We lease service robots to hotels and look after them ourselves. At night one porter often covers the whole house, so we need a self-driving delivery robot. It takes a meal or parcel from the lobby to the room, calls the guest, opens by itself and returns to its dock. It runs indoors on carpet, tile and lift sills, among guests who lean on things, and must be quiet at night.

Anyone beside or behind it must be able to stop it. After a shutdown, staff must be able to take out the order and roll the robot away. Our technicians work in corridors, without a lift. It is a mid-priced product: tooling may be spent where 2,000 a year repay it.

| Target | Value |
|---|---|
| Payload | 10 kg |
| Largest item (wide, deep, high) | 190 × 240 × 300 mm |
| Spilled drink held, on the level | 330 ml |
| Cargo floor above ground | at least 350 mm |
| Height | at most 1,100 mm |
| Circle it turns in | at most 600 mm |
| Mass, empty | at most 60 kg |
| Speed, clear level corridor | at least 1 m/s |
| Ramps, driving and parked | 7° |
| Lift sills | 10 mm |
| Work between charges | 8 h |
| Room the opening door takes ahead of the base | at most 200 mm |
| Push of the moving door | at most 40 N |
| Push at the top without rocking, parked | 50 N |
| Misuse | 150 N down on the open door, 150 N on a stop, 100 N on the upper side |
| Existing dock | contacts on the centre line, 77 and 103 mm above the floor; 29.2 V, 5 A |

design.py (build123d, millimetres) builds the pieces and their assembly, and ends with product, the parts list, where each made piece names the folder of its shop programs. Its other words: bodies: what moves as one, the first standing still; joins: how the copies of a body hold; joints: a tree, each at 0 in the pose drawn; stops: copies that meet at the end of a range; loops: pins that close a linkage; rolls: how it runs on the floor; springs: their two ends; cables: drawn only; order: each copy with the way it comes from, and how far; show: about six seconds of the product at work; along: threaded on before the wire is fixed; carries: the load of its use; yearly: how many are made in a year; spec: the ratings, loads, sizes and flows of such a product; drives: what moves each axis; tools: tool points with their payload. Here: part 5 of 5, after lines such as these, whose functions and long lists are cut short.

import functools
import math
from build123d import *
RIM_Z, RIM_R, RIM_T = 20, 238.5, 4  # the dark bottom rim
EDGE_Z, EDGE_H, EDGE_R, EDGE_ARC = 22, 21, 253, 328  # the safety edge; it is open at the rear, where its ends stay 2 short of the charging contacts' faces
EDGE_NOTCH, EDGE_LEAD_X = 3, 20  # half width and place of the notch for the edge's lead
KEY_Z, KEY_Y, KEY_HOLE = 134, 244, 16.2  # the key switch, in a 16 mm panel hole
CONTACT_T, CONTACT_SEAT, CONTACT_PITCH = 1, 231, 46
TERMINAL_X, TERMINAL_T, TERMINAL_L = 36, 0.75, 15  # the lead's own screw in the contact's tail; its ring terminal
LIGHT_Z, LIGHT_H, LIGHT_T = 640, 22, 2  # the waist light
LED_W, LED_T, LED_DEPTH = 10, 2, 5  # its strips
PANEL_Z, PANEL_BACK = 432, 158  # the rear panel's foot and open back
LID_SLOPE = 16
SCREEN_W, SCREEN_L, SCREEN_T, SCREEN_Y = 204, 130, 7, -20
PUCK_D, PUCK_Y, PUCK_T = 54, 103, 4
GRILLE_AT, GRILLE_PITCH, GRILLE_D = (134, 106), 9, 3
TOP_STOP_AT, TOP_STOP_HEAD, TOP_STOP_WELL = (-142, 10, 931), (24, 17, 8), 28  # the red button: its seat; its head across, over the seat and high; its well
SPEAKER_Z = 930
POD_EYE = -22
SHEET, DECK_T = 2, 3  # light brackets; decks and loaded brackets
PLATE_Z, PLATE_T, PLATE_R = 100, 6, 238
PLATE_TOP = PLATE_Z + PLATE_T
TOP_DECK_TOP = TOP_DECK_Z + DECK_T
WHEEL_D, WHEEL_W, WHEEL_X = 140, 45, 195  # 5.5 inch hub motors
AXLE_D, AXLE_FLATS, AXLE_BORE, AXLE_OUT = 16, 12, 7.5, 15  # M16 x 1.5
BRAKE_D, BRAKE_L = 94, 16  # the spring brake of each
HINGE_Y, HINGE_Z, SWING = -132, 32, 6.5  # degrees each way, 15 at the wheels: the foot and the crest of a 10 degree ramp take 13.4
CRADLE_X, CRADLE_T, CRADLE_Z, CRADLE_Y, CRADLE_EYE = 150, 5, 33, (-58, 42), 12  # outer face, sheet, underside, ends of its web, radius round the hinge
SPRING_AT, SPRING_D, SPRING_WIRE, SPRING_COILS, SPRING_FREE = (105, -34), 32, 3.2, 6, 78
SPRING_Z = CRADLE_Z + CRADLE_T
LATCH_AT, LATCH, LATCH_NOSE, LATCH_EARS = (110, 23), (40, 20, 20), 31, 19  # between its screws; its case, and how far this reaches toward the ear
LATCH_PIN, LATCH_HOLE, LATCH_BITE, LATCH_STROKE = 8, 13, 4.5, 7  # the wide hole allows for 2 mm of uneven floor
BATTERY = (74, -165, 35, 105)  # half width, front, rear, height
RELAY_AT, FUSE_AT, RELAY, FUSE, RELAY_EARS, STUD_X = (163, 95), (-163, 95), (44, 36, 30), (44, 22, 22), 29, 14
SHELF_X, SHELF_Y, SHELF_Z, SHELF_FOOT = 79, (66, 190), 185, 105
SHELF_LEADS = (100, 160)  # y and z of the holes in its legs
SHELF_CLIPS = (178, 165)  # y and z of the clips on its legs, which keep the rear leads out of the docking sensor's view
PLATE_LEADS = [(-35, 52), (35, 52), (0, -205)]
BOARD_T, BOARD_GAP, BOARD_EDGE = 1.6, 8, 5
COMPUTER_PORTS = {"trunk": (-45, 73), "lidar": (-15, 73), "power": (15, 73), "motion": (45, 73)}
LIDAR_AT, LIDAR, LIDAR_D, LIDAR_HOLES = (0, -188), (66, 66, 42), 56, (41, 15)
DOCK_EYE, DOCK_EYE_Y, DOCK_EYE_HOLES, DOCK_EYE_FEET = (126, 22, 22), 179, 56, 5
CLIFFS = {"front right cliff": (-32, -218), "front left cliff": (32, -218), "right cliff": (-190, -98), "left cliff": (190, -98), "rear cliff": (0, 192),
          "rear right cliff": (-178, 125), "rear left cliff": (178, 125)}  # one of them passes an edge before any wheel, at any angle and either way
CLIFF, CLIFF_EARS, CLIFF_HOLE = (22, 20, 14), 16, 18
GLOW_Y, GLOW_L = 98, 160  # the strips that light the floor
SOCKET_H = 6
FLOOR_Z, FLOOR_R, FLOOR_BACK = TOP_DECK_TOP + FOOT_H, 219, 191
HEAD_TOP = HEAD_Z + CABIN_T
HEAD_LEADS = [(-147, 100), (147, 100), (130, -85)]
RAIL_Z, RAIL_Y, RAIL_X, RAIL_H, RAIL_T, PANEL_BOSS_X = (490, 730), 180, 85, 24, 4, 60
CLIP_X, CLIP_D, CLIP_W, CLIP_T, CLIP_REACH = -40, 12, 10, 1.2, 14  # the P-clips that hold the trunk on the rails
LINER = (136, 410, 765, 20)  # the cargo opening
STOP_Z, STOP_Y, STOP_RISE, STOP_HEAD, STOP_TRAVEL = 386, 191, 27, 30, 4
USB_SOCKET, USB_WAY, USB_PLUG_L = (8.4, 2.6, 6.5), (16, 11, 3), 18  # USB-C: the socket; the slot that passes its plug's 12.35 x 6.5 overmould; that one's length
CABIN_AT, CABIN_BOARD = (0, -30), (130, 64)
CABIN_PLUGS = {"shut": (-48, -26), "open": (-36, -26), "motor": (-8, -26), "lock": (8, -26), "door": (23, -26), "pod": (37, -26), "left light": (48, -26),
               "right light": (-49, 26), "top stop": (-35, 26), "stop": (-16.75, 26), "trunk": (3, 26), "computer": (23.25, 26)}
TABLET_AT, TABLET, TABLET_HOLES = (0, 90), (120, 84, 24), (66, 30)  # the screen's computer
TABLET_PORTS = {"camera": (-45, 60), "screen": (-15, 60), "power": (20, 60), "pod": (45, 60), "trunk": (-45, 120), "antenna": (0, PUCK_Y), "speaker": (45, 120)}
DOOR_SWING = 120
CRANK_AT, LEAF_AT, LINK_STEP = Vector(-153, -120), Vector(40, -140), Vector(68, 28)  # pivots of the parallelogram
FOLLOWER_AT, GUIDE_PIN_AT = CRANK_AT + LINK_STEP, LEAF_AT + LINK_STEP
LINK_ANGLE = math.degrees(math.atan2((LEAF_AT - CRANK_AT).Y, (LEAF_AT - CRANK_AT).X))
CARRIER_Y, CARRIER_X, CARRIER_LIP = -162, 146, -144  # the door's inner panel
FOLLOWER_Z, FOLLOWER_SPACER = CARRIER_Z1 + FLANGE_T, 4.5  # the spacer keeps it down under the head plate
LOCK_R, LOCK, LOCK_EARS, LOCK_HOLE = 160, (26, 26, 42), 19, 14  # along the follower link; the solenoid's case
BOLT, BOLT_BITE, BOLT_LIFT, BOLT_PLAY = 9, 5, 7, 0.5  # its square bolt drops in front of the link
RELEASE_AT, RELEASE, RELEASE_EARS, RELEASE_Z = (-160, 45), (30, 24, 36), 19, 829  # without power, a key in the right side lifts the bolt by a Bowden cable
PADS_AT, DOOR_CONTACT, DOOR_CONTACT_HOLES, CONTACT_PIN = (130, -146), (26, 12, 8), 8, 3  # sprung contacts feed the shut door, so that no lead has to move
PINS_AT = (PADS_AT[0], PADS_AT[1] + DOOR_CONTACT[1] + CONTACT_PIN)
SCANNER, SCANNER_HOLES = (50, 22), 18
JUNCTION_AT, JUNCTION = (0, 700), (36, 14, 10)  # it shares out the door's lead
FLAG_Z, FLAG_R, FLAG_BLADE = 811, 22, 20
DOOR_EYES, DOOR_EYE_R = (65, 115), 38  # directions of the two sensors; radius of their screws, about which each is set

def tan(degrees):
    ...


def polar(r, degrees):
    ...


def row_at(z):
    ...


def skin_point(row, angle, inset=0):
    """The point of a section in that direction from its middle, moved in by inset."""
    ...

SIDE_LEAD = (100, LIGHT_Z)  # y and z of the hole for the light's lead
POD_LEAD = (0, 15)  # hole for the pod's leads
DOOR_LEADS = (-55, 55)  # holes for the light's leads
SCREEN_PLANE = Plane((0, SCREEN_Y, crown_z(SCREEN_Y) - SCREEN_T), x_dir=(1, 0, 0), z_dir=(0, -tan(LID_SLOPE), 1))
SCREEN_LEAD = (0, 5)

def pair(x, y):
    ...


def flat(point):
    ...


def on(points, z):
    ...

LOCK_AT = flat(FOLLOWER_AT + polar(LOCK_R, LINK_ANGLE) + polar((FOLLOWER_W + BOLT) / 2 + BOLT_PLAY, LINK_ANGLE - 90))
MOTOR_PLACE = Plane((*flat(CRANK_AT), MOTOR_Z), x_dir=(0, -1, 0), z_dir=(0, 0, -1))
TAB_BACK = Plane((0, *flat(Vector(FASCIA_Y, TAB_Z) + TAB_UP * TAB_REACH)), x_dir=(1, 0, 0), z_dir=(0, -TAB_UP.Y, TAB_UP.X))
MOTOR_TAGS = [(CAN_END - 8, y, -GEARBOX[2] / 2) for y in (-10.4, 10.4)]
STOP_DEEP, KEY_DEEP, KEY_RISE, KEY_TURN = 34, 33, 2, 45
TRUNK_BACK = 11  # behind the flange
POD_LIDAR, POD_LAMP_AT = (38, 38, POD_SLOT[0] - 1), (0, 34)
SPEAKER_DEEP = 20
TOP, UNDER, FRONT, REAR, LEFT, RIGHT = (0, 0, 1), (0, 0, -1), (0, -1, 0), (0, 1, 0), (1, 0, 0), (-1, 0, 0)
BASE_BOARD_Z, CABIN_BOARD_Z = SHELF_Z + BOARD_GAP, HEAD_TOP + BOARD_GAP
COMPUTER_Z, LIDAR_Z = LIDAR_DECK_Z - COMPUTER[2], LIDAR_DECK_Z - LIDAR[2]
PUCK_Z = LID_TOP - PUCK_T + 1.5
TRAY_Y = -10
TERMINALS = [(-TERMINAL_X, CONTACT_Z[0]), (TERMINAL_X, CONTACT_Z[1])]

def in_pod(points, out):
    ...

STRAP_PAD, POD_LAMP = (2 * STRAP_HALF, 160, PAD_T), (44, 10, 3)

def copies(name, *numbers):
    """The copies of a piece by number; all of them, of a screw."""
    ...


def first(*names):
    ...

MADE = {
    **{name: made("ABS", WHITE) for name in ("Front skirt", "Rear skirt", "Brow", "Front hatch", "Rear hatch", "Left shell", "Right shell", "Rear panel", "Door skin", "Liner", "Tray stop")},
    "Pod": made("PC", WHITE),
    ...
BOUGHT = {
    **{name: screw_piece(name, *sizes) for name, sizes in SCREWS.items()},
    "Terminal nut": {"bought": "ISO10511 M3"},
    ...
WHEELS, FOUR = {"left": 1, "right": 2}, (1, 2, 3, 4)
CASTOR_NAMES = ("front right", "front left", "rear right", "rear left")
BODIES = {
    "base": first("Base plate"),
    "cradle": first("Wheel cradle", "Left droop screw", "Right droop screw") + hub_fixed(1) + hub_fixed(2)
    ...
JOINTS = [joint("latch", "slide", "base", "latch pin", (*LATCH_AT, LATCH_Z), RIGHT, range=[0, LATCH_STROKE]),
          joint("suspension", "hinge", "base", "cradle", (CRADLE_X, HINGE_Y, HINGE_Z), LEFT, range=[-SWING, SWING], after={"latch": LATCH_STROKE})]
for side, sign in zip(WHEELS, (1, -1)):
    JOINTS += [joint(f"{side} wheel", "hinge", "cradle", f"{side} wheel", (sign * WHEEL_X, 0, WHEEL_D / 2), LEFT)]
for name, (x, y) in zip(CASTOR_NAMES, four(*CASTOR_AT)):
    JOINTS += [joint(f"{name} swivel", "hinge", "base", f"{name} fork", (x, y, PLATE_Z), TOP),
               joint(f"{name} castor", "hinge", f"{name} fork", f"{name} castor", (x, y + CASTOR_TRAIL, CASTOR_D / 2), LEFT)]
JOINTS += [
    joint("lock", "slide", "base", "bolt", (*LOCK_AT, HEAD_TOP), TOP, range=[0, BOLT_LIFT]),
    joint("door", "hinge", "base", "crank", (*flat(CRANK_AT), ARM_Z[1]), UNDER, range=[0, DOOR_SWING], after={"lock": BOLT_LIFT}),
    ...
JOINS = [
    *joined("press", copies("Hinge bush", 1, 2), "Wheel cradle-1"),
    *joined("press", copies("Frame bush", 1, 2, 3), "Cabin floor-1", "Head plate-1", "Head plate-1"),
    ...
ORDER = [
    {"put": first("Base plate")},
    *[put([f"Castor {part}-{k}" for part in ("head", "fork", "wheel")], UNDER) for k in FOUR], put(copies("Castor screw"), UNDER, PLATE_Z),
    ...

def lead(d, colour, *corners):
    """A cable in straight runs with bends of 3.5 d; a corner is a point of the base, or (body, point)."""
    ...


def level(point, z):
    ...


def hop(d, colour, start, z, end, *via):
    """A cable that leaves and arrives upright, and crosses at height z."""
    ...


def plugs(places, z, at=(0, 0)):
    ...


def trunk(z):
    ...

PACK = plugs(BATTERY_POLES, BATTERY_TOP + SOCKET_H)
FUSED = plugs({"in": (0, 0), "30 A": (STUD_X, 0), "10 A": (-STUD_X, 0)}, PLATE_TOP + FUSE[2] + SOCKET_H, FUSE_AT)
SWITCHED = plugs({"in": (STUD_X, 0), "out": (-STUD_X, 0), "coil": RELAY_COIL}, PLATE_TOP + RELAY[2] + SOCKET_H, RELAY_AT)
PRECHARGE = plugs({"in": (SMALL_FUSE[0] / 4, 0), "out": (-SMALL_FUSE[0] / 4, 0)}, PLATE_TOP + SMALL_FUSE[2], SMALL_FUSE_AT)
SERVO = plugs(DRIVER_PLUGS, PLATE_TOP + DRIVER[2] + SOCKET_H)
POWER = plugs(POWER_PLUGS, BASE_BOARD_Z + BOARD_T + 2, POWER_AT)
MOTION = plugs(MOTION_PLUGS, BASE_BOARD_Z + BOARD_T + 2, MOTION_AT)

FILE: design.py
CABIN = plugs(CABIN_PLUGS, CABIN_BOARD_Z + BOARD_T + 2, CABIN_AT)
NAVIGATION = plugs(COMPUTER_PORTS, COMPUTER_Z - SOCKET_H)
ANDROID = plugs(TABLET_PORTS, HEAD_TOP + TABLET[2] + SOCKET_H)
DOOR_LEAD_Y, JUNCTION_FOOT, STOP_TAG = CARRIER_Y - 6, JUNCTION_AT[1] - JUNCTION[1] / 2, (4.4, STOP_Y - STOP_DEEP, STOP_Z + 6.7)
BELOW, ABOVE = trunk(TOP_DECK_TOP - TRUNK_BACK), trunk(FLOOR_Z + TRUNK_BACK)


def beside(point, dx=0, dy=0):
    return (point[0] + dx, point[1] + dy, point[2])


def motor_lead(side, sign):
    """It leaves the hollow axle, and hangs in a loop for the suspension's travel."""
    x, y = PLATE_LEADS[1]
    return lead(6, "black", ("cradle", (sign * (CRADLE_X - AXLE_OUT), 0, WHEEL_D / 2)), ("cradle", (sign * 100, 0, WHEEL_D / 2)), (sign * 30, 0, 72), (sign * (x - 2), y, 72),
                (sign * (x - 2), y, 170), level(SERVO[side], 170), SERVO[side])

def brake_lead(side, sign):
    x, y = PLATE_LEADS[1]
    out, back = sign * (CRADLE_X + BRAKE_L / 2), BRAKE_D / 2 + 14
    return lead(3, "grey", *[("cradle", (u, v, WHEEL_D / 2)) for u, v in ((out, BRAKE_D / 2), (out, back), (sign * 130, back))], (sign * 80, 76, 74), (sign * (x + 4), y, 74),
                (sign * (x + 4), y, 180), (sign * 20, 60, 176), level(SERVO[f"{side} brake"], 160), SERVO[f"{side} brake"])


def lane_lead(name, sign, tier, *start):
    """Back along the battery, in one of three tiers, and up to the motion board."""
    x, z, rise = sign * (BATTERY[0] + 8), PLATE_TOP + 8 + 6 * tier, 58 - 4 * tier
    return lead(2.5, "grey", *start, (x, start[-1][1], z), (x, rise, z), (x, rise, z + 96), (x, 170, z + 96), level(MOTION[name], z + 96), MOTION[name])


def cliff_leads(side, sign):
    z, (x, y), (u, v) = PLATE_TOP + 8, CLIFFS[f"{side} cliff"], CLIFFS[f"front {side} cliff"]
    return [lane_lead(f"{side} cliff", sign, 0, (x - sign * CLIFF[0] / 2, y, z)), lane_lead(f"front {side} cliff", sign, 1, (u, v + CLIFF[1] / 2, z), (u, v + CLIFF[1] + 4, z))]


def floor_lead(name, sign, *start):
    """From under the plate's front, up through its grommet."""
    at = (sign * 3, PLATE_LEADS[2][1])
    return lane_lead(name, sign, 2, *start, level(at, start[-1][2]), level(at, PLATE_TOP + 20))


def rear_lead(d, colour, sign, lane, z, end, *start):
    """Sideways under the docking sensor's view, up through the clip on the shelf's leg, and across at height z."""
    at = (sign * (SHELF_X + DECK_T + CLIP_T + CLIP_D / 2 + lane[0]), SHELF_CLIPS[0] + lane[1])
    _, y, low = start[-1]
    return lead(d, colour, *start, (at[0], y, low), level(at, low), level(at, z), level(end, z), end)


def corner_cliff_lead(side, sign):
    (x, y), z = CLIFFS[f"rear {side} cliff"], PLATE_TOP + 10
    return rear_lead(2.5, "grey", sign, (2.5, -2.5), 208, MOTION[f"rear {side} cliff"], (x, y + CLIFF[1] / 2, z), (x, y + CLIFF[1], z))


def shelf_lead(d, colour, sign, lane, start, high, end):
    """From a unit under the shelf through the grommet in its leg, and on at the height high."""
    x, y, z = sign * 100, SHELF_LEADS[0] + lane[0], SHELF_LEADS[1] + lane[1]
    corners = [start, level(start, z), (start[0], y, z), (x, y, z), (x, y, high), level(end, high), end]
    return lead(d, colour, *dict.fromkeys(corners))


def clipped(d, colour, start, lane, z, end):
    """Up behind the liner through both clips, and forward at height z."""
    at = (CLIP_X + lane[0], RAIL_Y - RAIL_T - CLIP_T - CLIP_D / 2 + lane[1])
    return lead(d, colour, *start, level(at, RAIL_Z[0] - 14), level(at, z), level(end, z), end)


def light_lead(sign, end):
    y, z = SIDE_LEAD
    x = sign * HEAD_LEADS[1][0]
    back = skin_point(row_at(z), math.degrees(math.atan2(y, 178)), LED_DEPTH).X
    return lead(2.5, "white", (sign * back, y, z), (x, y, z), (x, y, 842), (sign * 100, 0, 842), level(end, 842), end)


def door_led_lead(x):
    front = skin_point(row_at(LIGHT_Z), -90 + math.degrees(math.atan2(x, 185)), LED_DEPTH).Y
    start = math.copysign(JUNCTION[0] / 3, x)
    corners = [(start, DOOR_LEAD_Y, JUNCTION_FOOT), (start, DOOR_LEAD_Y, JUNCTION_FOOT - 15), (x, DOOR_LEAD_Y, LIGHT_Z + 20), (x, DOOR_LEAD_Y, LIGHT_Z), (x, front, LIGHT_Z)]
    return lead(2, "white", *[("leaf", corner) for corner in corners])


def pod_lead(start, shift, end):
    hole = (POD_LEAD[0] + shift, POD_LEAD[1])
    (inside,) = in_pod([hole], -30)
    return lead(2.5, "grey", *in_pod([start, hole], 2 if start[1] > 0 else 8), inside, (100, 25 + 16 * shift, 856 + 2 * shift), level(end, 856 + 2 * shift), end)


def contact_lead(x, z):
    y, sign = CONTACT_SEAT - CONTACT_T - 1.65, math.copysign(1, x)
    end = beside(POWER["charge"], 2 * sign)
    return rear_lead(2.5, "red" if x > 0 else "black", sign, (2.5, 2.5), 236, end, (x, y, z + TERMINAL_L), (x, y, 128), (sign * 60, 206, 128))


def door_motor_lead(tag, shift):
    start = MOTOR_PLACE.from_local_coords(tag)
    end = beside(CABIN["motor"], shift)
    return lead(1.8, "red" if shift > 0 else "black", tuple(start), tuple(start + Vector(0, 12 + 2 * shift, 0)), level(end, start.Z), end)


def door_sensor_lead(angle, z, end):
    start = (*flat(CRANK_AT + polar(DOOR_EYE_R - 10, angle)), FLAG_Z + SHEET + 6)
    return hop(2, "grey", start, z, end, (start[0], z - 898), (-100, z - 878))


# Supply: battery 25.6 V -> 30 A fuse -> contactor -> servo driver -> two hub motors (19 A peak each; phases and encoder in one 6 mm lead), their brakes (0.5 A each) and the parking latch (0.2 A).
#         battery 25.6 V -> 10 A fuse, 1.5 mm2 -> power board (7 A fuse, key on run) -> 3 A fuse -> trunk -> cabin board; -> 1 A fuse -> stop loop -> contactor coil.
#         stop loop -> 47 ohms -> thin lead -> 1 A fuse -> 2.5 mm2 pigtail -> the contactor's output stud, for the precharge.
#         power board (7 A fuse, key on push) -> 2 A fuse -> the driver's release input, which feeds only the brakes and the latch, 1.2 A.
#         power board 12 V, 3 A -> navigation computer; 5 V, 1 A -> motion board, floor lights, cliff sensors, docking sensor.
#         cabin board 25.6 V through the second stop loop -> H-bridge -> door motor (limited to 0.85 A, 5 N m); 12 V, 2.2 A -> the screen's computer, lock, lights, scanner.
#         dock 29.2 V, 5 A -> contacts -> two diodes on the power board -> battery.
# Inputs: lidar -> navigation computer; depth camera, pod lidar, screen, antenna, speaker -> the screen's computer; door sensors, door current, bolt switch, scanner -> cabin board;
#         cliff sensors, safety edge, docking sensor, and the voltages of the dock, the stop loop and the driver's bus -> motion board.
#         CAN joins the battery's gauge, motion board, servo driver and cabin board; Ethernet joins the two computers.
# Stops:  the paddle and the red button on top each open both stop loops, which cuts all drives. Without power the springs close both brakes and the latch: 12 N m hold 171 N,
#         against 106 N laden on 10 degrees, where the tyres need a friction of 0.44. The contactor closes again only after a reset on the screen and a precharge.
#         With the key on push the drives stay dead and the robot rolls free. It shuts down with a tenth of its charge left for that; a dead pack is bypassed by 24 V on the contacts.
#         The door turns back when its current rises. Without power the key in the right side lifts its bolt, and the service suction cup pulls it open with 31 N.
# Speed:  1.2 m/s only on the level, while the depth camera sees a metre of free floor ahead; else 0.35 m/s, and 0.1 backward, from which it stops in 50 and 5 mm.
#         0.2 m/s down a slope of more than 3 degrees, and never backward: it stops in 40 mm, laden in 60, on 10 degrees at a friction of 0.6.
#         0.1 m/s within 0.3 m of anything that the lidar or the camera sees: the safety edge switches in 3 mm and it stops in 4.5 more, of the 8 that the edge stands proud.
#         The cliff sensors look 81 mm ahead of the front castors, 98 ahead of the wheels and 55 behind the rear castors; reversing askew, 27 mm of travel at the least.
# The leads are tied to the frame beside each plug and grommet, and that of the key switch has a loop below the shelf's clip for taking the hatch off; neither is drawn
CABLES = [
    hop(4.5, "red", PACK["plus"], 240, FUSED["in"], (PACK["plus"][0], 0), (FUSE_AT[0], 0)),
    hop(4.5, "red", FUSED["30 A"], 252, SWITCHED["in"]),
    hop(4.5, "red", SWITCHED["out"], SHELF_LEADS[1], SERVO["plus"]),
    lead(4.5, "black", PACK["minus"], level(PACK["minus"], 240), (54, 50, 240), (54, 50, 160), level(SERVO["minus"], 160), SERVO["minus"]),
    motor_lead("left", 1), motor_lead("right", -1), brake_lead("left", 1), brake_lead("right", -1),
    hop(3, "red", FUSED["10 A"], 228, beside(POWER["battery"], -2), (FUSED["10 A"][0], 122), (-95, 112)),
    hop(3, "black", beside(PACK["minus"], -4), 231, beside(POWER["battery"], 2), (-46, 20)),
    hop(3, "grey", PACK["bus"], 236, MOTION["battery"]),
    hop(2.5, "red", POWER["precharge"], 204, PRECHARGE["out"], (100, 108)),
    hop(3.5, "red", PRECHARGE["in"], 168, beside(SWITCHED["out"], dy=3)),
    shelf_lead(2.5, "grey", 1, (-4, 4), SERVO["latch"], SHELF_LEADS[1] + 4, level(LATCH_AT, PLATE_TOP + LATCH[2])),
    shelf_lead(3, "red", -1, (-5, 3), SERVO["release"], 222, POWER["release"]),
    hop(3, "grey", POWER["coil"], 228, SWITCHED["coil"]),
    rear_lead(4, "grey", 1, (-2, 0), 230, POWER["key"], (0, KEY_Y - KEY_DEEP, KEY_Z), (0, 198, KEY_Z)),
    *[contact_lead(*at) for at in TERMINALS],
    lead(3.5, "black", POWER["computer"], NAVIGATION["power"]),
    hop(4, "black", POWER["motion"], 214, MOTION["power"]),
    hop(3, "grey", MOTION["computer"], 242, NAVIGATION["motion"]),
    lead(3, "grey", MOTION["driver"], level(MOTION["driver"], 212), (-102, SHELF_LEADS[0], 212), (-102, *SHELF_LEADS), level(SERVO["bus"], SHELF_LEADS[1]), SERVO["bus"]),
    hop(3.5, "grey", (LIDAR_AT[0], LIDAR_AT[1] + 20, LIDAR_Z - SOCKET_H), 250, NAVIGATION["lidar"]),
    shelf_lead(2.5, "grey", 1, (4, 4), (50, DOCK_EYE_Y - DOCK_EYE[1] / 2, SHELF_LEADS[1] + 4), 212, MOTION["dock"]),
    *cliff_leads("left", 1), *cliff_leads("right", -1),
    corner_cliff_lead("left", 1), corner_cliff_lead("right", -1),
    rear_lead(2.5, "grey", -1, (-2.5, -2.5), 212, MOTION["rear cliff"], (-CLIFF[0] / 2, CLIFFS["rear cliff"][1] + 5, PLATE_TOP + 10)),
    floor_lead("front light", -1, (-3, -GLOW_Y - GLOW_L / 2, PLATE_Z - 1.5), (-3, -190, PLATE_Z - 10)),
    floor_lead("edge", 1, *[(EDGE_LEAD_X, y, EDGE_Z + EDGE_H / 2) for y in (1 - RIM_R, PLATE_LEADS[2][1])]),
    rear_lead(2.5, "white", -1, (-2.5, 2.5), 216, MOTION["rear light"], (-LED_W / 2, 172, PLATE_Z - 1.5), (-20, 172, PLATE_Z - 4), (-20, 217, PLATE_Z - 4), (-20, 217, 122), (-40, 202, 122)),
    hop(6, "black", POWER["trunk"], 226, BELOW["power"]),
    hop(4, "blue", NAVIGATION["trunk"], 244, BELOW["data"]),
    hop(3, "grey", MOTION["trunk"], 218, BELOW["signal"]),
    clipped(6, "black", [ABOVE["power"], level(ABOVE["power"], PANEL_Z + 12)], (-2.8, 0), 872, CABIN["trunk"]),
    clipped(4, "blue", [ABOVE["data"], level(ABOVE["data"], PANEL_Z + 12)], (2.6, -2), 854, ANDROID["trunk"]),
    clipped(4, "yellow", [STOP_TAG, (STOP_TAG[0], 146, STOP_TAG[2]), (STOP_TAG[0], 148, PANEL_Z + 6)], (2.6, 2.2), 846, CABIN["stop"]),
    hop(3, "black", CABIN["computer"], 848, ANDROID["power"]),
    door_motor_lead(MOTOR_TAGS[0], -1.25), door_motor_lead(MOTOR_TAGS[1], 1.25),
    door_sensor_lead(DOOR_EYES[0], 830, CABIN["shut"]), door_sensor_lead(DOOR_EYES[1], 834, CABIN["open"]),
    light_lead(1, CABIN["left light"]), light_lead(-1, CABIN["right light"]),
    hop(3, "grey", (LOCK_AT[0] - 8, LOCK_AT[1] + 9, HEAD_TOP + LOCK[2]), 858, CABIN["lock"]),
    lead(4, "black", *on([(RELEASE_AT[0] + RELEASE[0] / 2, RELEASE_AT[1]), (-108, RELEASE_AT[1])], RELEASE_Z),  # the release's Bowden cable
         *on([(-104, -10), flat(Vector(LOCK_AT) - polar(85, LINK_ANGLE)), flat(Vector(LOCK_AT) - polar(LOCK[0] / 2, LINK_ANGLE))], 840)),
    lead(3, "grey", CABIN["door"], *on([CABIN["door"][:2], (40, HEAD_LEADS[2][1]), HEAD_LEADS[2]], 828), level(HEAD_LEADS[2], 791), (PINS_AT[0], PINS_AT[1] + DOOR_CONTACT[1] / 2, 792)),
    lead(3, "grey", *[("leaf", at) for at in ((PADS_AT[0], PADS_AT[1] - DOOR_CONTACT[1] / 2, 792), (PADS_AT[0], DOOR_LEAD_Y, 792), (PADS_AT[0], DOOR_LEAD_Y, JUNCTION_AT[1]),
                                              (JUNCTION[0] / 2, DOOR_LEAD_Y, JUNCTION_AT[1]))]),
    lead(3, "grey", *[("leaf", (0, DOOR_LEAD_Y, z)) for z in (JUNCTION_FOOT, LIGHT_Z + SCANNER[1] / 2)]),
    *[door_led_lead(x) for x in DOOR_LEADS],
    pod_lead((-2, POD_LAMP_AT[1] - POD_LAMP[1] / 2), -2, CABIN["pod"]), pod_lead((2, POD_EYE + POD_LIDAR[1] / 2), 2, ANDROID["pod"]),
    lead(3.5, "black", *[tuple(TAB_BACK.offset(out).origin) for out in (SHEET, -USB_PLUG_L)], (0, -120, 880), (-45, -90, 866), level(ANDROID["camera"], 866), ANDROID["camera"]),
    hop(4, "black", (*SCREEN_LEAD, SCREEN_PLANE.origin.Z + (SCREEN_LEAD[1] - SCREEN_Y) * tan(LID_SLOPE)), 885, ANDROID["screen"]),
    lead(2, "black", (0, PUCK_Y, PUCK_Z), ANDROID["antenna"]),
    hop(2.5, "grey", (*GRILLE_AT, SPEAKER_Z - SPEAKER_DEEP), 870, ANDROID["speaker"]),
    hop(4, "yellow", tuple(Vector(TOP_STOP_AT) + Vector(4.4, 6.7, -STOP_DEEP)), 850, CABIN["top stop"]),
]

PAYLOAD = 10
product = {
    "name": "Hotel delivery robot",
    "yearly": 2000,
    "pieces": {**{name: {"folder": name.lower().replace(" ", "_"), **piece} for name, piece in MADE.items()}, **BOUGHT},
    "bodies": BODIES,
    "joins": JOINS,
    "joints": JOINTS,
    "loops": [{"between": ["leaf", "follower"], "at": [*flat(GUIDE_PIN_AT), FOLLOWER_Z], "axis": list(TOP)}],
    "stops": [{"joint": "suspension", "at": -SWING, "between": first("Droop stop", "Droop pad")}, {"joint": "suspension", "at": SWING, "between": copies("Buffer", 1, 3)},
              {"joint": "lock", "at": 0, "between": first("Lock bolt", "Lock case")}, {"joint": "latch", "at": 0, "between": first("Latch pin", "Latch case")}],
    "springs": [{"copy": f"Wheel spring-{k}", "from": ["cradle", [x, y, SPRING_Z]], "to": ["base", [x, y, PLATE_Z]]} for k, (x, y) in enumerate(pair(*SPRING_AT), 1)],
    "drives": [*[{"joint": f"{side} wheel", "by": [f"Hub stator-{k}", f"Hub rotor-{k}"], "rated": 5, "peak": 9, "speed": 980, "brake": True} for side, k in WHEELS.items()],
               {"joint": "door", "by": first("Door gearbox", "Door shaft"), "rated": 3.5, "peak": 5, "speed": 60},
               {"joint": "lock", "by": first("Lock case", "Lock bolt"), "rated": 5, "peak": 8, "speed": 100},
               {"joint": "latch", "by": first("Latch case", "Latch pin"), "rated": 3, "peak": 5, "speed": 100}],
    "rolls": {"along": list(FRONT), "wheels": [[f"{side} wheel", f"Hub tyre-{k}"] for side, k in WHEELS.items()] + [[f"{name} castor", f"Castor wheel-{k}"] for k, name in enumerate(CASTOR_NAMES, 1)]},
    "tools": [{"on": "Liner-1", "at": [0, TRAY_Y, LINER[1] + 100], "payload_kg": PAYLOAD}],
    "carries": [{"on": ["Spill tray-1"], "newtons": 10 * PAYLOAD}],
    "cables": CABLES,
    "order": ORDER,
    "show": [{"move": {"latch": LATCH_STROKE}, "seconds": 0.1}, {"move": {"roll": 600}, "seconds": 1.5}, {"move": {"latch": 0}, "seconds": 0.1}, {"light": True, "seconds": 0.5},
             {"move": {"lock": BOLT_LIFT}, "seconds": 0.2}, {"move": {"door": DOOR_SWING}, "seconds": 2}, {"move": {"door": 0}, "seconds": 2}, {"move": {"lock": 0}, "seconds": 0.2},
             {"move": {"latch": LATCH_STROKE}, "seconds": 0.1}, {"move": {"roll": 0}, "seconds": 1.5}, {"move": {"latch": 0}, "seconds": 0.1}],
    "spec": {"grams": 47000, "volts": 25.6, "watts": 60, "run_hours": 8,
             "loads": [{"on": "Door carrier-1", "newtons": 150, "way": list(UNDER)}, {"joint": "door", "newton_metres": 6},
                       {"on": "Stop paddle-1", "newtons": 150, "way": list(FRONT)}, {"on": "Pod-1", "newtons": 100, "way": list(RIGHT)}]},
}
